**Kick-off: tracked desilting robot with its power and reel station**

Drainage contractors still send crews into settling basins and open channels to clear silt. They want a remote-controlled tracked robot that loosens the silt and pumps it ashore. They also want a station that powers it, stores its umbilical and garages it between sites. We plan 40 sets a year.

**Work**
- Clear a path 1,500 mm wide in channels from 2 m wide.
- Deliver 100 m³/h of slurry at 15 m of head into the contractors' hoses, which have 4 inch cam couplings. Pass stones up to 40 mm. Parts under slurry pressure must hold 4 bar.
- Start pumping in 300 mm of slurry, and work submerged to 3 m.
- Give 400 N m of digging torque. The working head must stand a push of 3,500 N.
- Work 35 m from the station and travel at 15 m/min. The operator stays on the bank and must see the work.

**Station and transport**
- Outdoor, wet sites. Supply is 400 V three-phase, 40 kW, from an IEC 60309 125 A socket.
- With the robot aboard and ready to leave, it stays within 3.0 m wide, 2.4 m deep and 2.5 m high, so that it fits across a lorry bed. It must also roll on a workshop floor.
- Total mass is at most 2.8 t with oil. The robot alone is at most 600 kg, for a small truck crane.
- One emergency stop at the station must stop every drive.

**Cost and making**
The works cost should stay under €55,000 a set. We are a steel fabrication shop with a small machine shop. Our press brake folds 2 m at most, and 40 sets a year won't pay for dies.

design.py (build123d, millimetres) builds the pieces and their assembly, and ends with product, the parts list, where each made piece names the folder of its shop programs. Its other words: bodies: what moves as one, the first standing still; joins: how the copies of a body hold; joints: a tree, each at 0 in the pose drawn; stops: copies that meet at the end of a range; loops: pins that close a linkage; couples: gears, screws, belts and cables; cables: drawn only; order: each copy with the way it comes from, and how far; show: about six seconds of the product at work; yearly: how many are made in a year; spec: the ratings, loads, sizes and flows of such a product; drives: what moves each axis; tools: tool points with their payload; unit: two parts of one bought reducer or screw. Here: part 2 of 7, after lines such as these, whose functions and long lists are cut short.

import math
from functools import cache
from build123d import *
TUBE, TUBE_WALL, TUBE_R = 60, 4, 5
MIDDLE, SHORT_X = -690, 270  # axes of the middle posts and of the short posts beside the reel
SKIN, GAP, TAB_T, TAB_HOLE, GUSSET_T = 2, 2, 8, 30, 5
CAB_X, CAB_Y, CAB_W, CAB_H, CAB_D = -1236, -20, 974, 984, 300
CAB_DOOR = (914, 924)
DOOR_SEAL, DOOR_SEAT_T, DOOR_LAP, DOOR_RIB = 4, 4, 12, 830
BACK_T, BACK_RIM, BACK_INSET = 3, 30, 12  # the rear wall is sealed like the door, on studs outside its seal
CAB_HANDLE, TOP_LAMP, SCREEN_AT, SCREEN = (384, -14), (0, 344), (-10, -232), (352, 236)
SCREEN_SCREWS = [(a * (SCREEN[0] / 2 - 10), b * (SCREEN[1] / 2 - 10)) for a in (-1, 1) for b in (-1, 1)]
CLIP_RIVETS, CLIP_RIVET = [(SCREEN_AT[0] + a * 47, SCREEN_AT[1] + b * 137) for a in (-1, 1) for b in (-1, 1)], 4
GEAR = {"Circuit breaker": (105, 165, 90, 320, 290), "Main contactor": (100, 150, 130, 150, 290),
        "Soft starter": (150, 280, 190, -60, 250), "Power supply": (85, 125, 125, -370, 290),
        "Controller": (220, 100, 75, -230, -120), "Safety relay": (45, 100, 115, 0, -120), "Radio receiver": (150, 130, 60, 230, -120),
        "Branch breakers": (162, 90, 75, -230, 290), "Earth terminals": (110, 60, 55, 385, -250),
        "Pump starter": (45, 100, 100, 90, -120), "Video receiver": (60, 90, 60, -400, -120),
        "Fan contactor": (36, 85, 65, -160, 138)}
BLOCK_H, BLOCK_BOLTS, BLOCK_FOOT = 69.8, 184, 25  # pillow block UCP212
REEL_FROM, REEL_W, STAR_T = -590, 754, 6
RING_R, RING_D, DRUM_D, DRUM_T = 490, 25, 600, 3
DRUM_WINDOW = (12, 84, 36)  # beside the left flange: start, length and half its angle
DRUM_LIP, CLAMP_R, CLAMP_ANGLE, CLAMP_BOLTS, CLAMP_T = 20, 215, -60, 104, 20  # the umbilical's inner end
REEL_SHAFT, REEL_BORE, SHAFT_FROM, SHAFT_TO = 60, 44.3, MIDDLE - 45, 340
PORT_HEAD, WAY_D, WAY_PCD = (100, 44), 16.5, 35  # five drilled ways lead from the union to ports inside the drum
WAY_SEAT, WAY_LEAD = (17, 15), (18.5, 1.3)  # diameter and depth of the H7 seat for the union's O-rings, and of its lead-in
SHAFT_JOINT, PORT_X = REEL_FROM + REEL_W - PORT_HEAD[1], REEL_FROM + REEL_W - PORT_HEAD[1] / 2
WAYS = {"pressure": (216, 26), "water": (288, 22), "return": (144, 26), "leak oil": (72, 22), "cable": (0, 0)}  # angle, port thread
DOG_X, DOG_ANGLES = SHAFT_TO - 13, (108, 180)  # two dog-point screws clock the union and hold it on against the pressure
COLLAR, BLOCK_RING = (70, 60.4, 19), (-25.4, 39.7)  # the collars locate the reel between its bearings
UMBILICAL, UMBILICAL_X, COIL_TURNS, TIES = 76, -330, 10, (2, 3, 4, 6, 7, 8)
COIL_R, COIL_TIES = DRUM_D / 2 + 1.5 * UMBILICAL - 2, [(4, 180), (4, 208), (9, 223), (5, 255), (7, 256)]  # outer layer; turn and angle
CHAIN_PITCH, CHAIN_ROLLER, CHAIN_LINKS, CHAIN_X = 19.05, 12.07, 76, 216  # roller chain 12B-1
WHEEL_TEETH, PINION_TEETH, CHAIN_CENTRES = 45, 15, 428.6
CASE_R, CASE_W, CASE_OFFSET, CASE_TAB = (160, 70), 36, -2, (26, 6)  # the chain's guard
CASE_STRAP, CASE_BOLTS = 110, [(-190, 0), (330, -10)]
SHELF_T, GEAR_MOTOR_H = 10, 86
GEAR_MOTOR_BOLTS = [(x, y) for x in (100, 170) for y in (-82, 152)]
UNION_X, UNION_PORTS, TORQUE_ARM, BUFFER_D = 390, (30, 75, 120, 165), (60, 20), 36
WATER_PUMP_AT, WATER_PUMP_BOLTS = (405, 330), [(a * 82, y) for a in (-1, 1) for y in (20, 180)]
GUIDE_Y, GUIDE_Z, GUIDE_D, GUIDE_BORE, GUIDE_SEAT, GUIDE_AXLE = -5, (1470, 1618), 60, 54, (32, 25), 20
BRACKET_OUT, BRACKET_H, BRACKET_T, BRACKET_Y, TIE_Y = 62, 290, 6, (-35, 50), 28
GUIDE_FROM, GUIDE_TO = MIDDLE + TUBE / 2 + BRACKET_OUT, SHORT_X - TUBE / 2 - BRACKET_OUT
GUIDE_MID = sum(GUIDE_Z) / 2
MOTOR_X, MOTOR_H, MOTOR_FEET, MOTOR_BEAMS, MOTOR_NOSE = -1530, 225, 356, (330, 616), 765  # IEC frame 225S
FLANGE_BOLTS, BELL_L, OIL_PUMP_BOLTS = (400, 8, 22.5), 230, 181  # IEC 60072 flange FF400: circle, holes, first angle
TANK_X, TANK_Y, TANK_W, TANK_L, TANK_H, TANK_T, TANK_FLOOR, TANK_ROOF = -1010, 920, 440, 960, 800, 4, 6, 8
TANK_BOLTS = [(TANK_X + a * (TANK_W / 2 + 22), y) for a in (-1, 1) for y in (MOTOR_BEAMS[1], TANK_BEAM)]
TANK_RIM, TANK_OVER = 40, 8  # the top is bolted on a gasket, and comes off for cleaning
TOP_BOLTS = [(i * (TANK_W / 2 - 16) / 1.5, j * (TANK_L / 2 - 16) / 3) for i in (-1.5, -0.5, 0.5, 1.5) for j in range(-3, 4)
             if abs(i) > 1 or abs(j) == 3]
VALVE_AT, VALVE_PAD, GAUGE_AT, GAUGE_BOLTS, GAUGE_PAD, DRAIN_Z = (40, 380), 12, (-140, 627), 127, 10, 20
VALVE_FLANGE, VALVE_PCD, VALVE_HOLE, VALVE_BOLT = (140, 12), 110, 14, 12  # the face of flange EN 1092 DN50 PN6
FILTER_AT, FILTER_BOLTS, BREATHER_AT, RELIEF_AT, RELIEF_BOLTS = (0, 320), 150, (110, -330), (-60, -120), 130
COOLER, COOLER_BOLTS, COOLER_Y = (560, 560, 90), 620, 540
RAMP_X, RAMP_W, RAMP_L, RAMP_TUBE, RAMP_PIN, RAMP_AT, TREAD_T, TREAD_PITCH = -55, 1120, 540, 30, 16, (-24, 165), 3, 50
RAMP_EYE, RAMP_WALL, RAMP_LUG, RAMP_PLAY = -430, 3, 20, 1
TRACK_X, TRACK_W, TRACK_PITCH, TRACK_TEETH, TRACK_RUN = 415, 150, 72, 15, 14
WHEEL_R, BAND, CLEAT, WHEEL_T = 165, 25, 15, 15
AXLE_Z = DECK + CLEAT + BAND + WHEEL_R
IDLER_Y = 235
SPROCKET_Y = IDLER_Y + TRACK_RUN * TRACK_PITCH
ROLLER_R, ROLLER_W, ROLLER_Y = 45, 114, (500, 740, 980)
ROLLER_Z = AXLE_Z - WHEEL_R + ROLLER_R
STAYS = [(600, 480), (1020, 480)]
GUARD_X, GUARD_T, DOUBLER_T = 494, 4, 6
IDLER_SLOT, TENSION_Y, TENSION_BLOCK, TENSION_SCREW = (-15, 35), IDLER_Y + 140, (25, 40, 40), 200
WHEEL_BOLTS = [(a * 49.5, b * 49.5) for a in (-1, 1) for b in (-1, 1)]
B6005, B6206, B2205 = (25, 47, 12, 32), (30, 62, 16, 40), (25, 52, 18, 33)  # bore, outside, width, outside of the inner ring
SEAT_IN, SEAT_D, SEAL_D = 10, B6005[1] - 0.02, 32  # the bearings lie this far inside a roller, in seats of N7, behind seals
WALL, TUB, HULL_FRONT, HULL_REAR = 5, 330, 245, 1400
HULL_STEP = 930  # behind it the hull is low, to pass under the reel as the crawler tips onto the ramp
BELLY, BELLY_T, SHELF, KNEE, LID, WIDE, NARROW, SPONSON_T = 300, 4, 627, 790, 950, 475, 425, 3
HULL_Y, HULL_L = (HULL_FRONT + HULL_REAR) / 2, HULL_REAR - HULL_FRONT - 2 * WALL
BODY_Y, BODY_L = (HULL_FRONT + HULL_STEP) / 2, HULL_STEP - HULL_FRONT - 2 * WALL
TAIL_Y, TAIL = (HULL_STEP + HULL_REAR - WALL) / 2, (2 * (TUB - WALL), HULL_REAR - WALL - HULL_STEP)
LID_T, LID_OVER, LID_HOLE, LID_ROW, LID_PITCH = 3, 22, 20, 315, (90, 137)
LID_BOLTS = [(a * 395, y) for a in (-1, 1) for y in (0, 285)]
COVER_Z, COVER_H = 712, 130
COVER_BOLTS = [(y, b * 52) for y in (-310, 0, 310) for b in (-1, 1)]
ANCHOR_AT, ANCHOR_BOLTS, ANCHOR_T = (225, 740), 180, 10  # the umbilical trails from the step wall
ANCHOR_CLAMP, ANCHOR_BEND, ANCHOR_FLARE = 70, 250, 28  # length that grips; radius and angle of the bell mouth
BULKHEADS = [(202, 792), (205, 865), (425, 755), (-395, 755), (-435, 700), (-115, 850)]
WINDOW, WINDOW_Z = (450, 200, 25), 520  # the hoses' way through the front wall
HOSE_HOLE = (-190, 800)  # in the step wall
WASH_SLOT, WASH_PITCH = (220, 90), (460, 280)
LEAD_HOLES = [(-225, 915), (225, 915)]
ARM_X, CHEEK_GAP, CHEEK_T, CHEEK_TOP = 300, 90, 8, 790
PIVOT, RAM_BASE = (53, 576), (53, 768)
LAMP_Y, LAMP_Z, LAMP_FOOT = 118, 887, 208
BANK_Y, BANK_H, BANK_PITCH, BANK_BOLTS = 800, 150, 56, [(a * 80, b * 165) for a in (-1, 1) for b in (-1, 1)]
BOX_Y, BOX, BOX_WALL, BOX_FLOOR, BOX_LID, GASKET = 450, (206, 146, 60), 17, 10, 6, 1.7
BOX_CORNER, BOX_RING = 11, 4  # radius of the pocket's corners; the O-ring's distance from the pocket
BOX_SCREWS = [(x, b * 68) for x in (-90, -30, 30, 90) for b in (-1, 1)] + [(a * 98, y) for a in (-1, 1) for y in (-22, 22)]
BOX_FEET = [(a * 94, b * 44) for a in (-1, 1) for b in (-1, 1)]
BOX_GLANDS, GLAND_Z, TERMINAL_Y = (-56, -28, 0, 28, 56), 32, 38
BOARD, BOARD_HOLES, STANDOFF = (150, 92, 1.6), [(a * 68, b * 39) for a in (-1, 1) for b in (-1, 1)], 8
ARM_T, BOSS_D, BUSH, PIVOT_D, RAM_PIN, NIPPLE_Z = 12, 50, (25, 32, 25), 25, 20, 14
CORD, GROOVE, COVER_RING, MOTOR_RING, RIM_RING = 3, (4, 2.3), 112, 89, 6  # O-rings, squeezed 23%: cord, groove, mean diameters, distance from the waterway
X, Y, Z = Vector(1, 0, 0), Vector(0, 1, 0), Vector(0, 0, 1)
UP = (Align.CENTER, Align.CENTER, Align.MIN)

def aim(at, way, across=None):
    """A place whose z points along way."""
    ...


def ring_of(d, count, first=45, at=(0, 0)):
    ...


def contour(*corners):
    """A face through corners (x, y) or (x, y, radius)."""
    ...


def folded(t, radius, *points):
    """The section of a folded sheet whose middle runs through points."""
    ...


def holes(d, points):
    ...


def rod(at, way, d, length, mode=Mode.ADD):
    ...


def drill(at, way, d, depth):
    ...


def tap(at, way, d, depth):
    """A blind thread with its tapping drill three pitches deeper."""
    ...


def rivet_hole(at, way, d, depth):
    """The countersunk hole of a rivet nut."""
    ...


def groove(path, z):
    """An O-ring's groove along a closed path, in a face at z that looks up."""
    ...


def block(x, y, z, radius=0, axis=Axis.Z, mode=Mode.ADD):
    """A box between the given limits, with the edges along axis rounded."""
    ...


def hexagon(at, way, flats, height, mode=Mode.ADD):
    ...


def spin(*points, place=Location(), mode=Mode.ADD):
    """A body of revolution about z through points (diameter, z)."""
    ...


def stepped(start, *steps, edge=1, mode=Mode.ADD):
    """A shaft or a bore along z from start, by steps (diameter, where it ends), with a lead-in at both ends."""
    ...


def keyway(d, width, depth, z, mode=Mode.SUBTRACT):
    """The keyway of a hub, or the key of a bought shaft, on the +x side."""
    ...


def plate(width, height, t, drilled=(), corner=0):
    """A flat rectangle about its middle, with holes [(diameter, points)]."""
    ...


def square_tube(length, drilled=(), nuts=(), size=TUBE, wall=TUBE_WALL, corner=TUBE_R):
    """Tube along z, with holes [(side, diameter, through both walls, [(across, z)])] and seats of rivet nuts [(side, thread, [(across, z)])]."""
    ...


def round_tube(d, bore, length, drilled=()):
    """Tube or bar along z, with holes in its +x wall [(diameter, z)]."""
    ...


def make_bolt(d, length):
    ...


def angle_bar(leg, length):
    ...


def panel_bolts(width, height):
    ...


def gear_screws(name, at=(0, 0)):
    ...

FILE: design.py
def make_door_seat():
    # The frame behind the control door that carries its seal; the tongue takes the cam
    with BuildPart() as seat:
        with BuildSketch():
            RectangleRounded(CAB_W - 2 * SKIN, CAB_H - 2 * SKIN, 2)
            RectangleRounded(CAB_DOOR[0] - 2 * DOOR_LAP, CAB_DOOR[1] - 2 * DOOR_LAP, 5, mode=Mode.SUBTRACT)
            with Locations((CAB_HANDLE[0] + 52, CAB_HANDLE[1])):
                RectangleRounded(60, 50, 8)
        extrude(amount=DOOR_SEAT_T)
    return seat.part


def foam_frame(width, height):
    with BuildPart() as seal:  # drawn free; it is squeezed to DOOR_SEAL
        with BuildSketch():
            RectangleRounded(width, height, 15)
            RectangleRounded(width - 16, height - 16, 7, mode=Mode.SUBTRACT)
        extrude(amount=3, both=True)
    return seal.part


def make_door_seal():
    return foam_frame(CAB_DOOR[0] - 4, CAB_DOOR[1] - 4)


def make_back_seal():
    return foam_frame(CAB_W - 2 * BACK_INSET - 16, CAB_H - 2 * BACK_INSET - 16)


def make_door_rib():
    # Stiffens the control door against its seal, and carries it from the hinges
    return angle_bar(20, DOOR_RIB)


def make_pivot_base():
    # The cabinet's half of a concealed hinge
    with BuildPart() as base:
        for low in (-35.2, 20.2):
            block((-10, 6), (-6, 6), (low, low + 15))
        rod((0, 0, -25), Z, 6, 50)
    return base.part


def make_pivot_leaf():
    with BuildPart() as leaf:  # a swan neck round the door's seat, on which its leg stops
        with BuildSketch():
            Circle(41)
            Circle(34, mode=Mode.SUBTRACT)
            add(contour((-3.3, -14), (45, -14), (45, 45), (-3.3, 45)), mode=Mode.INTERSECT)
            add(contour((-3.3, 0), (3.3, 0), (3.3, 37), (-3.3, 37)))
            add(contour((36, -14), (60, -14), (60, 0), (36, 0)))
            Circle(5.5)
            holes(6.2, [(0, 0)])
        extrude(amount=20, both=True)
    return leaf.part


def make_earth_stud():
    with BuildPart() as stud:  # ISO 13918 PT, M8 x 16
        spin((0, 0), (9, 0), (9, 1), (8, 1), (8, 16), (0, 16))
    return stud.part


def make_earth_washer():
    # Lies round the stud's collar on bare sheet, and carries the lug
    return round_tube(20, 10.5, 2)


def make_earth_lug():
    with BuildPart() as lug:  # the wire leaves along x
        Cylinder(8, 2, align=UP)
        block((0, 16), (-4, 4), (0, 2))
        rod((14, 0, 4), X, 8, 12)
        drill((0, 0, 0), Z, 8.4, 2)
    return lug.part


def make_clip_rivet():
    with BuildPart() as rivet:  # closed-end, ISO 15973; its tail takes a push-on clip for the door's leads
        spin((0, -9), (CLIP_RIVET + 0.1, -9), (CLIP_RIVET + 0.1, 0), (8, 0), (7, 1), (3, 1.5), (0, 1.5))
    return rivet.part


def make_panel_nut():
    return round_tube(29, 22, 5)


def make_signal_lamp():
    with BuildPart() as lamp:
        spin((0, -42), (21, -42), (21, -20), (22, -20), (22, 0), (32, 0), (32, 5), (29, 6), (28, 12), (20, 15), (0, 16))
    return lamp.part


def make_switch_body():
    with BuildPart() as switch:  # bezel, and the contact block behind the door
        spin((0, -45), (21, -45), (21, -20), (22, -20), (22, 0), (33, 0), (32, 12), (25, 12), (25, 4), (0, 4))
    return switch.part


def make_button_cap():
    return round_tube(24.6, 0, 9)


def make_selector_knob():
    with BuildPart() as knob:
        Cylinder(12.3, 10, align=UP)
        block((-4, 4), (-15, 15), (8.2, 24), 2)
    return knob.part


def make_mushroom():
    with BuildPart() as head:
        spin((0, 0), (24.6, 0), (24.6, 14), (44, 16), (44, 23), (36, 28), (0, 30))
    return head.part


def make_screen_case():
    with BuildPart() as case:
        block((-SCREEN[0] / 2, SCREEN[0] / 2), (-SCREEN[1] / 2, SCREEN[1] / 2), (0, 12), 8)
        block((21 - SCREEN[0] / 2, SCREEN[0] / 2 - 21), (21 - SCREEN[1] / 2, SCREEN[1] / 2 - 21), (-45, 0), 3)
        block((-138, 138), (-86, 90), (9, 12), mode=Mode.SUBTRACT)
        for x, y in SCREEN_SCREWS:
            drill((x, y, 0), Z, 5, 11)
    return case.part


def make_screen_glass():
    with BuildPart() as glass:
        block((-137.5, 137.5), (-85.5, 89.5), (9, 11))
    return glass.part


def make_switchgear(name):
    # A unit on the mounting plate
    width, height, depth = GEAR[name][:3]
    with BuildPart() as unit:
        block((-width / 2, width / 2), (-height / 2, height / 2), (0, 0.7 * depth), 3)
        block((-width / 2, width / 2), (22 - height / 2, height / 2 - 22), (0, depth), 3)  # the terminals lie on the shoulders
        block((-15, 15), (-height / 2 - 18, height / 2 + 18), (0, 5), 4)
        for x, y in gear_screws(name):
            drill((x, y, 0), Z, 5.5, 5)
    return unit.part


def make_mains_plug():
    with BuildPart() as plug:  # IEC 60309, 125 A; it is stowed on the tank
        spin((0, 0), (40, 0), (50, 60), (96, 110), (96, 205), (128, 205), (128, 225), (84, 225), (84, 300), (76, 300), (76, 230), (0, 230))
        block((-40, 40), (-64, 0), (110, 205), 8, Axis.Y)
        for x, y in ring_of(42, 5, 270):
            rod((x, y, 230), Z, 10, 60)
    return plug.part


# ---------------------------------------------------------------- reel


def radial(angle):
    return X.rotate(Axis.Z, angle)


def reel_journal():
    with BuildPart() as journal:
        stepped(SHAFT_JOINT - 25, (REEL_BORE - 0.3, SHAFT_JOINT), (PORT_HEAD[0], SHAFT_JOINT + PORT_HEAD[1]), (REEL_SHAFT, SHAFT_TO))
    return journal.part


def make_reel_shaft():
    # The journal on the union's side. Oil, water and cable pass the bearing in its drilled ways
    with BuildPart() as shaft:
        add(reel_journal())
        for angle, thread in WAYS.values():
            mouth = radial(angle) * PORT_HEAD[0] / 2 + Z * PORT_X
            drill(mouth, -radial(angle), 16, (PORT_HEAD[0] - WAY_PCD) / 2)
            spin((0, PORT_X - 9), (WAY_D, PORT_X - 4), (WAY_D, SHAFT_TO - WAY_SEAT[1]), (WAY_SEAT[0], SHAFT_TO - WAY_SEAT[1]),
                 (WAY_SEAT[0], SHAFT_TO - WAY_LEAD[1]), (WAY_LEAD[0], SHAFT_TO), (0, SHAFT_TO),
                 place=Location(radial(angle) * WAY_PCD / 2, angle + 90), mode=Mode.SUBTRACT)
            if thread:
                drill(mouth, -radial(angle), thread, 14)
                drill(mouth, -radial(angle), thread - 1.5, 18)
        for angle in DOG_ANGLES:
            drill(radial(angle) * REEL_SHAFT / 2 + Z * DOG_X, -radial(angle), 7.1, 5)
    return shaft.part


def make_reel_tail():
    # The plain length of the shaft, welded on the journal's spigot
    return round_tube(REEL_SHAFT, REEL_BORE, SHAFT_JOINT - SHAFT_FROM)


def make_reel_collar():
    return round_tube(*COLLAR)


def make_reel_star():
    # A side of the reel: hub, six spokes and the drum's seat
    with BuildPart() as star:
        with BuildSketch():
            Circle(DRUM_D / 2 + 14)
            Circle(DRUM_D / 2 - 20, mode=Mode.SUBTRACT)
            Circle(80)
            with PolarLocations(RING_R / 2, 6):
                Rectangle(RING_R, 40)
            Circle(RING_R - RING_D / 2, mode=Mode.INTERSECT)
            holes(REEL_SHAFT + 0.4, [(0, 0)])
            holes(11, [radial(CLAMP_ANGLE) * (CLAMP_R + a * CLAMP_BOLTS / 2) for a in (-1, 1)])
        extrude(amount=STAR_T)
    return star.part


def make_reel_ring():
    with BuildPart() as ring:
        Torus(RING_R, RING_D / 2)
        Torus(RING_R, RING_D / 2 - 2, mode=Mode.SUBTRACT)
    return ring.part


def make_reel_drum():
    start, length, angle = DRUM_WINDOW
    with BuildPart() as drum:
        add(round_tube(DRUM_D, DRUM_D - 2 * DRUM_T, REEL_W))
        with BuildSketch(Plane.XY.offset(start)):  # the umbilical climbs through here into its first turn
            add(contour((0, 0), *[(DRUM_D, a * DRUM_D * math.tan(math.radians(angle))) for a in (-1, 1)]))
        extrude(amount=length, mode=Mode.SUBTRACT)
    return drum.part


def make_drum_lip():
    # Rounds the window's edge under the umbilical
    return round_tube(DRUM_LIP, 0, DRUM_WINDOW[1] + 2 * DRUM_WINDOW[0])


def make_drum_clamp():
    # Squeezes the umbilical's inner end onto a spoke, so that no pull reaches its fittings
    half, bore = CLAMP_BOLTS / 2 + 12, UMBILICAL / 2
    with BuildPart() as clamp:
        with BuildSketch():
            add(contour((-half, 0), (half, 0), (half, UMBILICAL + 14, 36), (-half, UMBILICAL + 14, 36)))
            with Locations((0, 0)):
                SlotCenterToCenter(2 * (bore - 3), 2 * bore, rotation=90, mode=Mode.SUBTRACT)
        extrude(amount=CLAMP_T / 2, both=True)
        for x, _ in pair((0, 0), CLAMP_BOLTS):
            tap((x, 0, 0), Y, 10, 22)
    return clamp.part


def make_umbilical_coil():
    with BuildPart() as coil:  # 47 of the 50 m, in two layers
        with BuildSketch(Plane.XZ):
            for radius in ((DRUM_D + UMBILICAL) / 2, COIL_R):
                with Locations(*[(radius, UMBILICAL / 2 + k * (UMBILICAL - 1)) for k in range(COIL_TURNS)]):
                    Circle(UMBILICAL / 2)
            with Locations((DRUM_D / 2 + UMBILICAL - 1, UMBILICAL / 2)):
                Rectangle(UMBILICAL / 2, (COIL_TURNS - 1) * (UMBILICAL - 1), align=(Align.CENTER, Align.MIN))
        revolve(axis=Axis.Z)
    return coil.part


def pitch_radius(teeth):
    return CHAIN_PITCH / 2 / math.sin(math.pi / teeth)


def chain_wheel(teeth):
    with BuildSketch(mode=Mode.PRIVATE) as wheel:
        Circle(pitch_radius(teeth) + 4.5)
        with PolarLocations(pitch_radius(teeth), teeth):
            Circle(CHAIN_ROLLER / 2 + 0.1, mode=Mode.SUBTRACT)
            add(contour((-3.07, -5.31), (6, -10.5), (6, 10.5), (-3.07, 5.31)), mode=Mode.SUBTRACT)
    return wheel.sketch


def make_reel_sprocket():
    # Welded to the reel's shaft
    with BuildPart() as sprocket:
        with BuildSketch():
            add(chain_wheel(WHEEL_TEETH))
            holes(REEL_SHAFT + 0.4, [(0, 0)])
        extrude(amount=10)
    return sprocket.part


def make_drive_sprocket():
    with BuildPart() as sprocket:
        extrude(chain_wheel(PINION_TEETH), amount=5, both=True)
        rod((0, 0, 0), Z, 62, 32)
        drill((0, 0, -5), Z, 30, 37)
        keyway(30, 8, 3.3, (-5, 32))
    return sprocket.part


def chain_pins():
    """The pins step by one pitch, clockwise from the top of the reel's sprocket."""
    r1, r2 = pitch_radius(WHEEL_TEETH), pitch_radius(PINION_TEETH)
    a = math.asin((r1 - r2) / CHAIN_CENTRES)
    run, wrap = CHAIN_CENTRES * math.cos(a) / CHAIN_PITCH, PINION_TEETH * (0.5 - a / math.pi)
    pins = []
    for s in range(CHAIN_LINKS):
        if s < run:
            pins.append(Vector(r1 * math.sin(a), r1 * math.cos(a)) + Vector(math.cos(a), -math.sin(a)) * s * CHAIN_PITCH)
        elif s < run + wrap:
            pins.append(Vector(CHAIN_CENTRES, 0) + Vector(0, r2).rotate(Axis.Z, -math.degrees(a) - (s - run) * 360 / PINION_TEETH))
        elif s < 2 * run + wrap:
            pins.append(Vector(CHAIN_CENTRES + r2 * math.sin(a), -r2 * math.cos(a)) - Vector(math.cos(a),
                    math.sin(a)) * (s - run - wrap) * CHAIN_PITCH)
        else:
            pins.append(Vector(0, -r1).rotate(Axis.Z, math.degrees(a) - (s - 2 * run - wrap) * 360 / WHEEL_TEETH))
    return pins


def make_reel_chain():
    pins = chain_pins()
    with BuildPart() as chain:
        path = Wire.make_polygon(pins)
        links = Face(path.offset_2d(8, Kind.INTERSECTION), [path.offset_2d(-8, Kind.INTERSECTION)])
        for z in (-9.8, 5.85):
            extrude(Pos(0, 0, z) * links, amount=3.95, dir=Z)
        with Locations(*pins):
            Cylinder(CHAIN_ROLLER / 2, 11.7)
            Cylinder(2.86, 22.7)
    return chain.part


def chain_case(grow):
    """The upper half of the room round the chain, grown outward."""
    (large, small), lean = (r + grow for r in CASE_R), math.degrees(math.asin((CASE_R[0] - CASE_R[1]) / CHAIN_CENTRES))
    with BuildSketch(mode=Mode.PRIVATE) as case:
        with BuildLine():
            front, rear = CenterArc((0, 0), large, 90 - lean, 90 + lean), CenterArc((CHAIN_CENTRES, 0), small, 0, 90 - lean)
            Line(front @ 1, rear @ 0)
            Line(rear @ 1, front @ 0)
        make_face()
    return case.sketch


def make_chain_guard_rim():
    with BuildPart() as rim:
        extrude(chain_case(SKIN) - chain_case(0), amount=CASE_W / 2, both=True)
    return rim.part


def make_chain_guard_side(*bores):
    with BuildPart() as side:
        with BuildSketch():
            add(chain_case(SKIN))
            for x, d in zip((0, CHAIN_CENTRES), bores):
                holes(d, [(x, 0)])
        extrude(amount=SKIN / 2, both=True)
    return side.part


def make_chain_guard_tab():
    return plate(CASE_TAB[0], CASE_W, CASE_TAB[1], [(9, [(0, 0)])], 2)


def make_chain_guard_strap():
    return plate(CASE_STRAP, CASE_W, CASE_TAB[1], [(9, [(CASE_W / 2 - CASE_STRAP / 2, 0)])], 2)


def make_gear_motor():
    """Worm gearbox with an upright brake motor; the output lies along x. Its wheel slips before the crawler can overload it."""
    with BuildPart() as motor:
        block((40, 190), (-98, 168), (-GEAR_MOTOR_H, 12 - GEAR_MOTOR_H), 8)
        block((40, 160), (-62, 115), (10 - GEAR_MOTOR_H, 82), 16, Axis.X)
        spin((0, 80), (110, 80), (160, 100), (160, 112), (146, 112), (146, 300), (158, 300), (158, 385), (130, 400), (0, 400),
             place=Pos(105, 55, 0))
        block((170, 225), (10, 100), (150, 240), 8, Axis.X)
        hexagon((160, 0, 0), X, 65, 22)  # sets the torque limiter
        drill((40, 0, 0), X, 45.2, 112)
        for x, y in GEAR_MOTOR_BOLTS:
            drill((x, y, -GEAR_MOTOR_H), Z, 11, 12)
    return motor.part


def make_gear_motor_shaft():
    with BuildPart() as shaft:
        stepped(-4, (30, 32), (45, 151.5))
        keyway(30, 8, 3, (-2, 30), Mode.ADD)
        drill((0, 0, -4), Z, 10, 24)
    return shaft.part


def make_motor_shelf():
    # Carries the reel's gear motor; the slots tension the chain
    left = SHORT_X - TUBE / 2 + 10 - CHAIN_X
    with BuildPart() as shelf:
        with BuildSketch():
            add(contour((left, -110, 6), (200, -110, 6), (200, 180, 6), (left, 180, 6)))
            with Locations(*GEAR_MOTOR_BOLTS):
                SlotCenterToCenter(12, 11, rotation=90, mode=Mode.SUBTRACT)
        extrude(amount=SHELF_T)
    return shelf.part


def make_union_shelf():
    # Its fork holds the rotary union against turning only
    left = SHORT_X + TUBE / 2 - UNION_X
    with BuildPart() as shelf:
        with BuildSketch():
            add(contour((left, -60), (100, -60, 6), (100, 60, 6), (left, 60)))
            with Locations((100, 0)):
                SlotCenterToCenter(2 * (110 - TORQUE_ARM[0]), BUFFER_D, mode=Mode.SUBTRACT)
        extrude(amount=SHELF_T)
    return shelf.part


def make_torque_buffer():
    # On the union's torque arm; it slides up, down and along in the fork
    return round_tube(BUFFER_D, TORQUE_ARM[1], 3 * SHELF_T)


def make_dog_screw():
    with BuildPart() as screw:  # ISO 4028 M10 x 20
        spin((0, -20), (7, -20), (7, -15), (10, -15), (10, 0), (0, 0))
        hexagon((0, 0, 0), -Z, 5, 6, Mode.SUBTRACT)
    return screw.part


def make_pump_shelf():
    # Carries the water pump, behind the service door
    left = SHORT_X + TUBE / 2 - WATER_PUMP_AT[0]
    with BuildPart() as shelf:
        with BuildSketch():
            add(contour((left, -160), (210, -160, 6), (210, 210, 6), (left, 210)))
            holes(8, WATER_PUMP_BOLTS)
        extrude(amount=SHELF_T)
    return shelf.part


def make_water_pump():
    """Feeds the spray bar; a supply hose is coupled to its inlet through the service door."""
    with BuildPart() as pump:
        block((-94, 94), (5, 195), (0, 8), 6)
        block((-40, 40), (20, 180), (0, 40))
        spin((0, -230), (46, -230), (46, -218), (32, -218), (32, -190), (100, -190), (110, -180), (110, -10), (138, 0), (138, 215),
             (110, 230), (0, 230), place=aim((0, 0, 85), Y))
        rod((0, -40, 85), Z, 32, 80)
        block((-45, 45), (50, 150), (140, 190), 8)
        for x, y in WATER_PUMP_BOLTS:
            drill((x, y, 0), Z, 9, 8)
    return pump.part


def make_union_body():
    """Pressure, return, leak oil and flush water, then slip ring and encoder; it rides on the reel's shaft and ends inside the hood."""
    with BuildPart() as body:
        spin((60.6, 0), (110, 0), (110, 190), (90, 190), (90, 295), (58, 295), (58, 325), (0, 325), (0, 290), (60.6, 290),
             place=aim((0, 0, 0), X))
        rod((TORQUE_ARM[0], 0, -50), -Z, TORQUE_ARM[1], 50)
        for x, side in zip(UNION_PORTS, (1, 1, 1, -1)):
            rod((x, side * 45, 0), side * Y, 42, 25)
        drill((UNION_PORTS[3], -70, 0), Y, 16, 16)
    return body.part


def make_union_rotor():
    floor = SHAFT_TO - UNION_X
    with BuildPart() as rotor:
        spin((60.1, floor - 26), (90, floor - 26), (90, -0.5), (60, -0.5), (60, 289.5), (0, 289.5), (0, floor), (60.1, floor))
        for angle, _ in WAYS.values():  # a stub with O-rings plugs into each way of the shaft
            rod(radial(angle) * WAY_PCD / 2 + Z * floor, -Z, WAY_SEAT[0] - 0.1, 12)
            drill(radial(angle) * WAY_PCD / 2 + Z * floor, -Z, 14, 12)
        for angle in DOG_ANGLES:
            drill(radial(angle) * 29 + Z * (DOG_X - UNION_X), radial(angle), 10, 17)
    return rotor.part


def make_block_housing():
    with BuildPart() as housing:  # UCP212 with the outer ring of its insert; the shaft lies along x
        block((-35, 35), (-120.5, 120.5), (-BLOCK_H, BLOCK_FOOT - BLOCK_H), 20)
        extrude(Plane.YZ * contour((-74, 10 - BLOCK_H), (74, 10 - BLOCK_H), (68, 0), (-68, 0)), amount=22.5, both=True)
        rod((-22.5, 0, 0), X, 136, 45)
        rod((0, 0, 0), Z, 7, 76)
        drill((-35, 0, 0), X, 75.8, 70)
        for a in (-1, 1):
            drill((0, a * BLOCK_BOLTS / 2, -BLOCK_H), Z, 20, BLOCK_FOOT)
    return housing.part


def make_block_ring():
    with BuildPart() as ring:
        spin((REEL_SHAFT, BLOCK_RING[0]), (75.6, BLOCK_RING[0]), (75.6, BLOCK_RING[1]), (REEL_SHAFT, BLOCK_RING[1]))
        drill((0, 0, 30), X, 10, 40)
    return ring.part


def make_roller_bracket():
    # Holds one end of both guide rollers
    half, web = (BRACKET_H - BRACKET_T) / 2, BRACKET_T / 2
    with BuildPart() as bracket:
        extrude(Plane.XZ.offset(-BRACKET_Y[0]) * folded(BRACKET_T, 8, (BRACKET_OUT, half), (web, half), (web, -half),
                (BRACKET_OUT, -half)), amount=BRACKET_Y[1] - BRACKET_Y[0], dir=Y)
        for z in GUIDE_Z:
            drill((0, GUIDE_Y, z - GUIDE_MID), X, 11, BRACKET_T)
        drill((38, TIE_Y, -BRACKET_H / 2), Z, 13.5, BRACKET_H)
    return bracket.part


def make_tie_sleeve():
    return round_tube(25, 13, BRACKET_H - 2 * BRACKET_T)


def make_guide_roller():
    return round_tube(GUIDE_D, GUIDE_BORE, GUIDE_TO - GUIDE_FROM - 10)


def make_guide_hub():
    seat, length = GUIDE_SEAT
    with BuildPart() as hub:
        stepped(0, (GUIDE_BORE - 0.4, length))
        stepped(0, (seat, length), edge=0.5, mode=Mode.SUBTRACT)
    return hub.part


def make_guide_bush():
    seat, length = GUIDE_SEAT
    with BuildPart() as bush:
        stepped(-4, (seat + 12, 0), (seat + 0.08, length))
        stepped(-4, (GUIDE_AXLE + 0.4, length), mode=Mode.SUBTRACT)
    return bush.part


def tapped_bar(d, length, thread):
    with BuildPart() as bar:
        Cylinder(d / 2, length, align=UP)
        tap((0, 0, 0), Z, thread, 24)
        tap((0, 0, length), -Z, thread, 24)
    return bar.part


def make_guide_axle():
    # Stands between the two brackets
    return tapped_bar(GUIDE_AXLE, GUIDE_TO - GUIDE_FROM, 10)


# ---------------------------------------------------------------- power pack


def make_main_motor():
    """Origin at the flange; the shaft lies along y."""
    feet = [y - MOTOR_NOSE for y in MOTOR_BEAMS]
    with BuildPart() as motor:
        spin((0, -660), (360, -660), (430, -620), (430, -500), (380, -500), (380, -80), (300, -60), (300, -22), (446, -22), (446, 0),
             (350, 0), (350, 5), (0, 5), place=aim((0, 0, 0), Y))
        with BuildSketch(Plane.XZ.offset(80)):
            with PolarLocations(198, 19, -30, 240, endpoint=True):
                Rectangle(34, 6)
        extrude(amount=420)
        block((-110, 110), (-300, -100), (180, 320), 15)
        for a in (-1, 1):
            block(sorted((a * 110, a * 215)), (feet[0] - 35, feet[1] + 35), (-MOTOR_H, 28 - MOTOR_H))
            block(sorted((a * 110, a * 140)), (feet[0] - 35, feet[1] + 35), (-MOTOR_H, -120))
            for y in feet:
                drill((a * MOTOR_FEET / 2, y, -MOTOR_H), Z, 19, 28)
        for x, z in ring_of(*FLANGE_BOLTS):
            drill((x, 0, z), -Y, 18.5, 22)
        drill((0, 5, 0), -Y, 240.6, 560)
    return motor.part


def make_main_rotor():
    with BuildPart() as rotor:
        spin((0, -554.5), (240, -554.5), (240, 0), (60, 0), (60, 140), (0, 140))
        keyway(60, 18, 4, (20, 130), Mode.ADD)
    return rotor.part


def make_bell_housing():
    with BuildPart() as bell:
        spin((350.1, 0), (446, 0), (446, 20), (360, 20), (250, BELL_L - 26), (250, BELL_L), (127.1, BELL_L), (127.1, BELL_L - 26),
             (230, BELL_L - 26), (340, 20), (350.1, 8))
        for x, y in ring_of(*FLANGE_BOLTS):
            drill((x, y, 0), Z, 17.5, 20)
        for a in (-1, 1):
            drill((a * OIL_PUMP_BOLTS / 2, 0, BELL_L), -Z, 16, 26)
    return bell.part


def make_jaw_coupling():
    with BuildPart() as coupling:
        spin((60, 60), (110, 60), (110, 120), (135, 120), (135, 170), (90, 170), (90, 215), (32, 215), (32, 150), (0, 150), (0, 140),
             (60, 140))
        keyway(60, 18, 4.4, (60, 140))
        keyway(32, 10, 3.3, (150, 215))
    return coupling.part


def make_oil_pump():
    with BuildPart() as pump:
        block((-108, 108), (-70, 70), (0, 20), 40)
        rod((0, 0, -10), Z, 127, 30)
        spin((0, 20), (125, 20), (140, 60), (0, 60))
        block((-75, 75), (-90, 90), (60, 265), 35)
        block((-35, 35), (85, 150), (150, 250), 6)  # pressure regulator
        drill((0, 0, -10), Z, 45.2, 220)
        for a in (-1, 1):
            drill((a * OIL_PUMP_BOLTS / 2, 0, 0), Z, 17.5, 20)
    return pump.part


def make_oil_pump_shaft():
    with BuildPart() as shaft:
        spin((0, -65), (32, -65), (32, -15), (45, -15), (45, 209.5), (0, 209.5))
        keyway(32, 10, 3, (-60, -20), Mode.ADD)
    return shaft.part


def tank_wall(openings):
    """An end and a side of the tank in one fold, with holes [(diameter, [(x, z)])] in the end."""
    a, b = (TANK_W - TANK_T) / 2, (TANK_L - TANK_T) / 2
    with BuildPart() as wall:
        extrude(folded(TANK_T, 5, (-a - TANK_T / 2, -b), (a, -b), (a, b - TANK_T / 2)), amount=TANK_H, dir=Z)
        for d, points in openings:
            for x, z in points:
                drill((x, -TANK_L / 2, z), Y, d, TANK_T)
    return wall.part


def make_tank_front():
    return tank_wall([(50, [VALVE_AT])])


def make_tank_rear():
    return tank_wall([(14, [(-GAUGE_AT[0], GAUGE_AT[1] + b * GAUGE_BOLTS / 2) for b in (-1, 1)]), (28, [(-GAUGE_AT[0], DRAIN_Z)])])


def valve_ring(t, bolt):
    with BuildPart() as ring:
        with BuildSketch():
            Circle(VALVE_FLANGE[0] / 2)
            holes(50, [(0, 0)])
            holes(bolt, ring_of(VALVE_PCD, 4))
        extrude(amount=t)
    return ring.part


def make_valve_pad():
    # Welded oil-tight on the tank, whose wall closes its threads
    return valve_ring(VALVE_PAD, VALVE_BOLT)


def make_valve_gasket():
    # Drawn free; the valve squeezes it to GASKET
    return valve_ring(2, VALVE_HOLE)


def make_gauge_pad():
    # Welded oil-tight on the tank, for the level gauge and the drain plug
    with BuildPart() as pad:
        block((-25, 25), (0, GAUGE_AT[1] + 90), (0, GAUGE_PAD), 6)
        for d, z in ((24, DRAIN_Z), *[(10, GAUGE_AT[1] + b * GAUGE_BOLTS / 2) for b in (-1, 1)]):
            drill((0, z, 0), Z, d, GAUGE_PAD)
    return pad.part


def make_gauge_bolt():
    with BuildPart() as bolt:  # hollow: the oil reaches the glass through it
        add(make_bolt(10, 20))
        drill((0, 0, -20), Z, 4, 17)
    return bolt.part


def make_tank_floor():
    return plate(TANK_W + 76, TANK_L + 20, TANK_FLOOR, [(9, [(x - TANK_X, y - TANK_Y) for x, y in TANK_BOLTS])], 8)


def make_tank_baffle():
    # Keeps the returning oil from the suction
    return plate(TANK_W - 2 * TANK_T, 500, TANK_T, [(60, [(-130, -190), (130, -190)])])


def pair(at, apart):
    return [(at[0] + a * apart / 2, at[1]) for a in (-1, 1)]


def tank_rim(t, bolt):
    with BuildPart() as rim:
        with BuildSketch():
            RectangleRounded(TANK_W + 2 * TANK_OVER, TANK_L + 2 * TANK_OVER, 8)
            RectangleRounded(TANK_W + 2 * (TANK_OVER - TANK_RIM), TANK_L + 2 * (TANK_OVER - TANK_RIM), 15, mode=Mode.SUBTRACT)
            holes(bolt, TOP_BOLTS)
        extrude(amount=t)
    return rim.part


def make_tank_rim():
    # Welded on the walls and tapped for the top
    return tank_rim(TANK_ROOF, 8)


def make_tank_gasket():
    # Drawn free; the top squeezes it to GASKET
    return tank_rim(2, 9)


def make_tank_top():
    return plate(TANK_W + 2 * TANK_OVER, TANK_L + 2 * TANK_OVER, TANK_ROOF, [(102, [FILTER_AT]), (40, [RELIEF_AT]), (9, TOP_BOLTS),
            (8, pair(FILTER_AT, FILTER_BOLTS) + pair(RELIEF_AT, RELIEF_BOLTS)), (24, [BREATHER_AT])], 8)


def make_return_filter():
    with BuildPart() as unit:
        spin((0, -300), (100, -300), (100, 0), (120, 0), (120, 80), (100, 95), (0, 95))
        block((-90, 90), (-25, 25), (0, 10), 15)
        rod((0, 0, 50), Vector(-1, -1, 0).normalized(), 50, 85)
        for x, y in pair((0, 0), FILTER_BOLTS):
            drill((x, y, 0), Z, 9, 10)
    return unit.part


def make_breather():
    with BuildPart() as cap:
        spin((0, -10), (24, -10), (24, 0), (40, 0), (40, 18), (76, 22), (76, 55), (60, 62), (0, 62))
    return cap.part


def make_relief_block():
    with BuildPart() as unit:
        block((-80, 80), (-50, 50), (0, 10), 6)
        block((-50, 50), (-50, 50), (0, 100), 3)
        rod((0, 0, 100), Z, 45, 70)  # unloading solenoid
        spin((28, 0), (34, 0), (34, -400), (28, -400))  # returns the oil under its level
        for x, y in pair((0, 0), RELIEF_BOLTS):
            drill((x, y, 0), Z, 9, 10)
    return unit.part


def make_level_gauge():
    with BuildPart() as gauge:
        block((-20, 20), (-82, 82), (0, 10), 12)
        block((-12, 12), (-48, 48), (0, 22), 8)
        for b in (-1, 1):
            drill((0, b * GAUGE_BOLTS / 2, 0), Z, 10.5, 10)
    return gauge.part


def make_suction_valve():
    with BuildPart() as valve:
        spin((0, 0), (VALVE_FLANGE[0], 0), VALVE_FLANGE, (66, VALVE_FLANGE[1]), (66, 50), (95, 65), (95, 115), (66, 130), (66, 170), (0, 170))
        rod((0, 0, 90), X, 44, 95)
        rod((0, 0, 90), X, 14, 130)
        for x, y in ring_of(VALVE_PCD, 4):
            drill((x, y, 0), Z, VALVE_HOLE, VALVE_FLANGE[1])
    return valve.part


def make_handwheel():
    with BuildPart() as wheel:
        Torus(68, 9)
        with PolarLocations(36, 5):
            Box(62, 12, 8)
        Cylinder(16, 20)
        drill((0, 0, -10), Z, 14, 20)
    return wheel.part


def make_oil_cooler():
    """The core stands on the rail, its fan toward +x."""
    width, height, thick = COOLER
    with BuildPart() as cooler:
        block((-15, thick - 15), (-width / 2, width / 2), (0, height), 6, Axis.X)
        block((-15, 35), (-COOLER_BOLTS / 2 - 20, COOLER_BOLTS / 2 + 20), (0, 8), 6)
        spin((440, 0), (460, 0), (460, 80), (440, 80), place=aim((thick - 15, 0, height / 2), X))
        rod((thick - 15, 0, height / 2), X, 130, 150)
        for angle in range(0, 360, 72):
            add(aim((thick + 25, 0, height / 2), X) * Rot(0, 0, angle) * Rot(25, 0, 0) * Solid.make_box(150, 110, 3, Plane((30, -55, 0))))
        for a in (-1, 1):
            drill((10, a * COOLER_BOLTS / 2, 0), Z, 9, 8)
    return cooler.part

# ---------------------------------------------------------------- ramp


def make_ramp_side():
    return square_tube(RAMP_L + RAMP_TUBE / 2, [(X, RAMP_PIN + 0.5, True, [(0, RAMP_L)])], (), RAMP_TUBE, RAMP_WALL, RAMP_WALL + 1)


def make_ramp_rung():
    # Lies under the tread plate
    return square_tube(RAMP_W - 2 * RAMP_TUBE, (), (), RAMP_TUBE, RAMP_WALL, RAMP_WALL + 1)


def treads():
    """The ribs of the tread plate, which cross in turn: place and angle."""
    return [(((i - 10) * TREAD_PITCH, (j - 4.5) * TREAD_PITCH), 45 if (i + j) % 2 else -45) for i in range(21) for j in range(10)]


TREAD_RIB = (30, 4, 2)  # length and width of its top, height


def make_tread_plate():
    length, width, height = TREAD_RIB
    with BuildSketch() as foot:
        SlotOverall(length + 2 * height, width + 2 * height)
    rib = Solid.extrude_taper(foot.face(), Z * height, 45)
    with BuildPart() as tread:  # the ribs are embossed, not rolled
        Box(RAMP_W - 6, RAMP_L, TREAD_T, align=UP)
        for z, mode in ((TREAD_T, Mode.ADD), (0, Mode.SUBTRACT)):
            with Locations(*[Location((*at, z), angle) for at, angle in treads()]):
                add(rib, clean=False, mode=mode)
    return tread.part


def make_ramp_lug():
    # Hangs the ramp on the sill
    with BuildPart() as lug:
        with BuildSketch():
            add(contour((-RAMP_AT[0], -28), (-RAMP_AT[0], 20), (-20, 20, 15), (-20, -20, 15)))
            holes(12, [(0, 0)])
        extrude(amount=RAMP_LUG)
    return lug.part


def make_ramp_eye():
    with BuildPart() as eye:
        with BuildSketch():
            add(contour((0, -18), (40, -18, 17), (40, 18, 17), (0, 18)))
            holes(22, [(22, 0)])
        extrude(amount=GUSSET_T)
    return eye.part


def make_ramp_chain():
    """Seven links of 5 mm chain; the first lies along x and hangs in the eye, the others slant away from it."""
    with BuildSketch() as loop:
        SlotOverall(32, 15)
    with BuildPart() as chain:
        path = loop.wire()
        link = Solid.sweep(Face(Wire.make_circle(2.5, Plane(path @ 0, z_dir=path % 0))), path)
        for k in range(7):
            add(Pos(13.7, 0, 0) * Rot(0, 0, 38 * (k > 0)) * Rot(0, 28 * (k > 0), 0) * Pos(27.4 * k - 13.7, 0, 0) * Rot(90 * (k % 2 == 0),
                    0, 0) * link)
    return chain.part


# ---------------------------------------------------------------- hull


def hull_wall(foot):
    inner = TUB - WALL
    half = [(inner, foot), (inner, SHELF), (WIDE, SHELF), (WIDE, KNEE), (NARROW, LID)]
    return contour(*half, *[(-x, z) for x, z in half[::-1]])


def make_front_wall():
    with BuildPart() as wall:
        with BuildSketch():
            add(hull_wall(BELLY))
            with Locations((0, WINDOW_Z)):
                RectangleRounded(*WINDOW, mode=Mode.SUBTRACT)
            with Locations((WALL - TUB, AXLE_Z), (TUB - WALL, AXLE_Z)):  # lets the idlers' bolts pass
                RectangleRounded(80, 40, 10, mode=Mode.SUBTRACT)
            holes(16.5, BULKHEADS + LEAD_HOLES)
        extrude(amount=WALL)
    return wall.part


def make_window_trim():
    # Keeps the hoses off the cut edge
    width, height, corner = WINDOW
    with BuildPart() as trim:
        for grow, start, thick in ((6, -2, 2), (0, 0, WALL), (6, WALL, 2)):
            with BuildSketch(Plane.XY.offset(start)):
                RectangleRounded(width + 2 * grow, height + 2 * grow, corner + grow)
                RectangleRounded(width - 6, height - 6, corner - 3, mode=Mode.SUBTRACT)
            extrude(amount=thick)
    return trim.part


def make_wall_rib():
    # Leads a pair of cheeks' moment, or the umbilical's pull, from a wall into the tub's side
    with BuildPart() as rib:
        foot, start = SHELF + SPONSON_T, HULL_FRONT + WALL
        extrude(contour((start, foot), (start + 170, foot), (start + 170, foot + 12), (start + 12, CHEEK_TOP + 22),
                        (start, CHEEK_TOP + 22)), amount=WALL)
    return rib.part


def make_step_wall():
    # Closes the high part of the hull
    with BuildPart() as wall:
        with BuildSketch():
            add(hull_wall(SHELF - 20))
            holes(50, [HOSE_HOLE])
            holes(UMBILICAL + 4, [ANCHOR_AT])
            holes(11, ring_of(ANCHOR_BOLTS, 4, at=ANCHOR_AT))
        extrude(amount=WALL)
    return wall.part


def make_rear_wall():
    # Closes the tub
    return plate(TAIL[0], SHELF - BELLY, WALL)


def make_tail_cover():
    # Over the travel motors
    return plate(2 * TUB, TAIL[1] - 2 * GAP, LID_T, [(9, panel_bolts(*TAIL))], 5)


def idler_slot():
    with Locations((IDLER_Y + sum(IDLER_SLOT) / 2, AXLE_Z)):
        SlotCenterToCenter(IDLER_SLOT[1] - IDLER_SLOT[0], 13.5, mode=Mode.SUBTRACT)


def make_tub_side():
    # Carries axles and travel motor; the slot tensions the track
    low = ROLLER_Z - 30
    with BuildPart() as side:
        with BuildSketch():
            add(contour((IDLER_Y - 75, AXLE_Z + 60, 40), (IDLER_Y - 75, AXLE_Z - 60, 40), (HULL_FRONT, BELLY - 10),
                        (ROLLER_Y[0] - 90, low), (ROLLER_Y[2] + 90, low), (HULL_REAR, BELLY - 10), (HULL_REAR, SHELF),
                        (HULL_FRONT - 8, SHELF), (HULL_FRONT - 8, AXLE_Z + 60)))
            holes(13.5, [(y, ROLLER_Z) for y in ROLLER_Y] + STAYS + [(SPROCKET_Y + y, AXLE_Z + z) for y, z in WHEEL_BOLTS])
            holes(100.5, [(SPROCKET_Y, AXLE_Z)])
            idler_slot()
        extrude(amount=WALL)
    return side.part


def make_motor_doubler():
    # Stiffens the tub's side round a travel motor
    with BuildPart() as doubler:
        with BuildSketch():
            Circle(105)
            holes(100.5, [(0, 0)])
            holes(13.5, WHEEL_BOLTS)
        extrude(amount=DOUBLER_T)
    return doubler.part


def make_belly():
    # Carries valve bank and control box. The hull floods freely: silt falls and is rinsed out through the slots
    with BuildPart() as belly:
        with BuildSketch():
            Rectangle(2 * (TUB - WALL), HULL_L)
            holes(9, [(x, y + BANK_Y - HULL_Y) for x, y in BANK_BOLTS])
            holes(6.6, [(x, y + BOX_Y - HULL_Y) for x, y in BOX_FEET])
            with GridLocations(*WASH_PITCH, 2, 4):
                SlotOverall(*WASH_SLOT, rotation=90, mode=Mode.SUBTRACT)
        extrude(amount=BELLY_T)
    return belly.part


def make_sponson():
    # The hull's side above a track
    half = SPONSON_T / 2
    with BuildPart() as sponson:
        extrude(Plane.XZ * folded(SPONSON_T, 4, (TUB - WALL, SHELF + half), (WIDE - half, SHELF + half), (WIDE - half, KNEE),
                                  (NARROW - half, LID - half), (NARROW - 55, LID - half)), amount=BODY_L / 2, both=True)
        for y in (-155, 155):  # hand holes behind the side cover
            block((WIDE - 5, WIDE + 1), (y - 125, y + 125), (COVER_Z - 40, COVER_Z + 40), 20, Axis.X, Mode.SUBTRACT)
        for y, z in COVER_BOLTS:
            rivet_hole((WIDE, y, COVER_Z + z), -X, 6, SPONSON_T)
        for x, y in sorted({(abs(x), b * y) for x, y in LID_BOLTS for b in (-1, 1)}):  # one piece serves both sides
            rivet_hole((x, y, LID), -Z, 6, SPONSON_T)
    return sponson.part


def make_side_cover():
    return plate(BODY_L - 24, COVER_H, SKIN, [(6.6, COVER_BOLTS)], 5)


def make_lid():
    front = HULL_FRONT + 22 - BODY_Y
    with BuildPart() as lid:
        with BuildSketch():
            RectangleRounded(2 * NARROW, HULL_STEP - HULL_FRONT + 2 * LID_OVER, 25)
            holes(LID_HOLE, [((k - 3.5) * LID_PITCH[0], front) for k in range(8)]
                  + [(a * LID_ROW, front + k * LID_PITCH[1]) for a in (-1, 1) for k in range(1, 5)])
            holes(6.6, LID_BOLTS)
        extrude(amount=LID_T)
    return lid.part


def make_anchor_plate():
    # Inside the step wall: takes the umbilical's pull to a rib on the tub's side
    return plate(2 * (TUB - WALL - ANCHOR_AT[0]), 190, ANCHOR_T, [(UMBILICAL + 4, [(0, 0)]), (10, ring_of(ANCHOR_BOLTS, 4))], 3)


def make_hose_grommet():
    with BuildPart() as grommet:
        spin((34, -3), (49, -3), (53, 0), (50, 0), (50, WALL), (62, WALL), (58, WALL + 4), (34, WALL + 4))
    return grommet.part


def make_umbilical_head():
    bore = UMBILICAL / 2 + 0.5
    with BuildPart() as head:  # grips the bundle's sleeve; the bell mouth keeps its bend radius as the crawler turns
        with BuildSketch(Plane.XZ):
            with BuildLine():
                inner = JernArc((bore, ANCHOR_CLAMP), (0, 1), ANCHOR_BEND - bore, -ANCHOR_FLARE)
                outer = JernArc((bore + 10, ANCHOR_CLAMP), (0, 1), ANCHOR_BEND - bore - 10, -ANCHOR_FLARE)
                Polyline(inner @ 0, (bore, 0), (bore + 10, 0), outer @ 0)
                RadiusArc(inner @ 1, outer @ 1, 6)
            make_face()
        revolve(axis=Axis.Z)
        block((-78, 78), (-78, 78), (0, 10), 12)
        drill((0, 0, 0), Z, 2 * bore, 10)
        for x, y in ring_of(ANCHOR_BOLTS, 4):
            drill((x, y, 0), Z, 11, 10)
    return head.part


def make_lifting_eye():
    with BuildPart() as eye:
        with BuildSketch():
            add(contour((0, -100), (0, 30), (-62, 30, 24), (-62, -15, 24), (-8, -100)))
            holes(26, [(-33, 2)])
        extrude(amount=CHEEK_T)
    return eye.part


def make_cheek():
    # Two of them carry an arm's pivot and its cylinder
    nose = PIVOT[0] - 32
    with BuildPart() as cheek:
        with BuildSketch():
            add(contour((HULL_FRONT, CHEEK_TOP + 22), (nose, CHEEK_TOP + 8, 28), (nose, PIVOT[1] - 34, 28), (HULL_FRONT, PIVOT[1] - 34)))
            holes(2 * (WHEEL_R + BAND + CLEAT + 12), [(IDLER_Y, AXLE_Z)])
            holes(PIVOT_D, [PIVOT])
            holes(RAM_PIN, [RAM_BASE])
            with Locations((160, 738), (160, 672)):
                SlotOverall(90, 36, mode=Mode.SUBTRACT)
        extrude(amount=CHEEK_T)
    return cheek.part


def make_cheek_box():
    with BuildPart() as box:
        extrude(Plane.YZ * folded(WALL, 6, (HULL_FRONT, CHEEK_TOP - WALL / 2), (98, CHEEK_TOP - WALL / 2), (98, 625)),
                amount=CHEEK_GAP / 2, both=True)
        drill((0, LAMP_FOOT, CHEEK_TOP), -Z, 9, WALL)
    return box.part


def make_lamp_body():
    """Looks along -y from its origin."""
    foot, rear = CHEEK_TOP - LAMP_Z, LAMP_FOOT - LAMP_Y
    with BuildPart() as lamp:
        spin((0, 8), (50, 8), (56, 0), (78, 0), (80, 3), (80, 14), (66, 18), (50, 30), (46, 34), (46, 108), (0, 110),
             place=aim((0, 0, 0), Y))
        block((-18, 18), (52, 57), (foot, -15))
        block((-18, 18), (52, rear + 16), (foot, foot + 4), 4)
        drill((0, rear, foot), Z, 9, 4)
    return lamp.part


def lens(d, lamps, pcd):
    with BuildPart() as glass:
        Cylinder(d / 2, 2, align=UP)
        for x, y in ring_of(pcd, lamps, 90):
            spin((0, 1), (11, 1), (9, 4), (0, 5), place=Pos(x, y, 0))
    return glass.part


def make_lamp_lens():
    return lens(49, 3, 24)


def make_valve_bank():
    # Lies on the belly
    with BuildPart() as bank:
        block((-95, 95), (-182, 182), (0, 10), 8)
        block((-60, 60), (-145, 145), (0, 120), 4, Axis.Y)
        for k in range(5):  # a section, with two solenoids, for each motor and for the cylinders
            rod((-140, (k - 2) * BANK_PITCH, 70), X, 44, 280)
            block((-45, 45), ((k - 2) * BANK_PITCH - 22, (k - 2) * BANK_PITCH + 22), (120, BANK_H), 4)
        for a in (-1, 1):  # the auger's cross-port reliefs, which hold a jam to 490 N m
            hexagon((a * 45, -BANK_PITCH, BANK_H - 15), a * X, 24, 30)
        for x, y in BANK_BOLTS:
            drill((x, y, 0), Z, 9, 10)
    return bank.part


def box_ring(grow):
    """The path of the lid's O-ring, grown outward."""
    with BuildSketch(mode=Mode.PRIVATE) as path:
        RectangleRounded(*[side + 2 * (BOX_RING + grow - BOX_WALL) for side in BOX[:2]], BOX_CORNER + BOX_RING + grow)
    return path.face()


def make_control_box():
    # The dry room of the driver board
    length, width, height = BOX
    with BuildPart() as box:
        block((-length / 2, length / 2), (-width / 2, width / 2), (0, height))
        block((BOX_WALL - length / 2, length / 2 - BOX_WALL), (BOX_WALL - width / 2, width / 2 - BOX_WALL), (BOX_FLOOR, height),
              BOX_CORNER, mode=Mode.SUBTRACT)
        groove(box_ring, height)
        for x, y in BOX_SCREWS:
            tap((x, y, height), -Z, 5, 12)
        for x, y in BOX_FEET:
            tap((x, y, 0), Z, 6, 14)
        for x, y in BOARD_HOLES:
            tap((x, y, BOX_FLOOR), -Z, 3, 5.5)
        for x in BOX_GLANDS:
            drill((x, width / 2, GLAND_Z), -Y, 16, BOX_WALL)
    return box.part


def cord_along(path):
    with BuildPart() as cord:
        with BuildSketch(Plane(path @ 0, z_dir=path % 0)):
            Circle(CORD / 2)
        sweep(path=path)
    return cord.part


def make_box_gasket():
    # An O-ring in a groove inside the screws; the lid closes metal on metal
    return cord_along(box_ring(0).outer_wire())


def make_box_lid():
    return plate(BOX[0] + 4, BOX[1] + 4, BOX_LID, [(5.5, BOX_SCREWS)], 2)


def make_driver_board():
    return plate(*BOARD, [(3.2, BOARD_HOLES)])


def make_standoff():
    with BuildPart() as standoff:
        hexagon((0, 0, 0), Z, 5.5, STANDOFF)
        rod((0, 0, 0), -Z, 3, 5)
        drill((0, 0, STANDOFF), -Z, 3, 6)
    return standoff.part


# ---------------------------------------------------------------- running gear


def track_places(offset):
    """One place each pitch along the track, y outward, z across; the sprocket is at the origin and the idler toward -x."""
    run, places = TRACK_RUN * TRACK_PITCH, []
    for k in range(TRACK_TEETH + 2 * TRACK_RUN):
        s = (k + offset) % (TRACK_TEETH + 2 * TRACK_RUN)
        if s < TRACK_TEETH / 2:
            places.append(Rot(0, 0, -s * 360 / TRACK_TEETH))
        elif s < TRACK_TEETH / 2 + TRACK_RUN:
            places.append(Pos(-(s - TRACK_TEETH / 2) * TRACK_PITCH, 0) * Rot(0, 0, 180))
        elif s < TRACK_TEETH + TRACK_RUN:
            places.append(Pos(-run, 0) * Rot(0, 0, -(s - TRACK_RUN) * 360 / TRACK_TEETH))
        else:
            places.append(Pos((s - TRACK_TEETH - TRACK_RUN) * TRACK_PITCH - run, 0))
    return places


def make_track():
    run = TRACK_RUN * TRACK_PITCH
    with BuildPart() as track:
        # the band, and the ribs that guide it
        for outer, inner, spans in ((WHEEL_R + BAND, WHEEL_R, [(-TRACK_W / 2, TRACK_W)]), (WHEEL_R, WHEEL_R - 18, [(-24, 15), (9, 15)])):
            for start, width in spans:
                with BuildSketch(Plane.XY.offset(start)):
                    with Locations((-run / 2, 0)):
                        SlotCenterToCenter(run, 2 * outer)
                        SlotCenterToCenter(run, 2 * inner, mode=Mode.SUBTRACT)
                extrude(amount=width)
        root = WHEEL_R + BAND - 2
        cleat = Solid.extrude(Pos(0, 0, -TRACK_W / 2) * contour((-15, root), (15, root), (9, root + CLEAT + 2),
                (-9, root + CLEAT + 2)).face(), Z * TRACK_W)
        add([at * cleat for at in track_places(0.5)])
        pocket = Solid.make_box(36, 24, 18, Plane((-18, WHEEL_R - 4, -9)))
        add([at * pocket for at in track_places(0)], mode=Mode.SUBTRACT)
    return track.part


def wheel_disc(teeth):
    with BuildPart() as disc:
        with BuildSketch():
            Circle(WHEEL_R)
            for k in range(teeth):
                add(contour((-13, WHEEL_R - 5), (13, WHEEL_R - 5), (5, WHEEL_R + 17), (-5, WHEEL_R + 17)), rotation=k * 360 / teeth)
            holes(60.4, [(0, 0)])
            holes(88, ring_of(190, 5))
        extrude(amount=WHEEL_T)
    return disc.part


def make_track_sprocket():
    # Its teeth run in the track's pockets
    return wheel_disc(TRACK_TEETH)


def make_idler_disc():
    return wheel_disc(0)


HUB_X = 386  # inner face of the sprocket's hub
TRAVEL_SHAFT = 32


def make_sprocket_hub(stock=0):
    # Keyed on the travel motor's shaft; stock stays in the bore until the disc is welded on
    with BuildPart() as hub:
        stepped(0, (70, TRACK_X - WHEEL_T / 2 - HUB_X), (60, 55))
        stepped(0, (TRAVEL_SHAFT - stock, 55), edge=1 + stock / 2, mode=Mode.SUBTRACT)
        keyway(TRAVEL_SHAFT, 10, 3.3, (0, 55))
    return hub.part


def bearing_seats():
    inner = ROLLER_W / 2 - SEAT_IN - B6005[2]
    stepped(-ROLLER_W / 2, (SEAT_D, -inner), (42, inner), (SEAT_D, ROLLER_W / 2), mode=Mode.SUBTRACT)


def make_idler_hub():
    with BuildPart() as hub:
        stepped(-ROLLER_W / 2, (60, ROLLER_W / 2))
        bearing_seats()
    return hub.part


def make_track_roller():
    # Runs on both sides of the track's ribs
    with BuildPart() as roller:
        stepped(-ROLLER_W / 2, (2 * ROLLER_R, -27), (52, 27), (2 * ROLLER_R, ROLLER_W / 2))
        bearing_seats()
    return roller.part
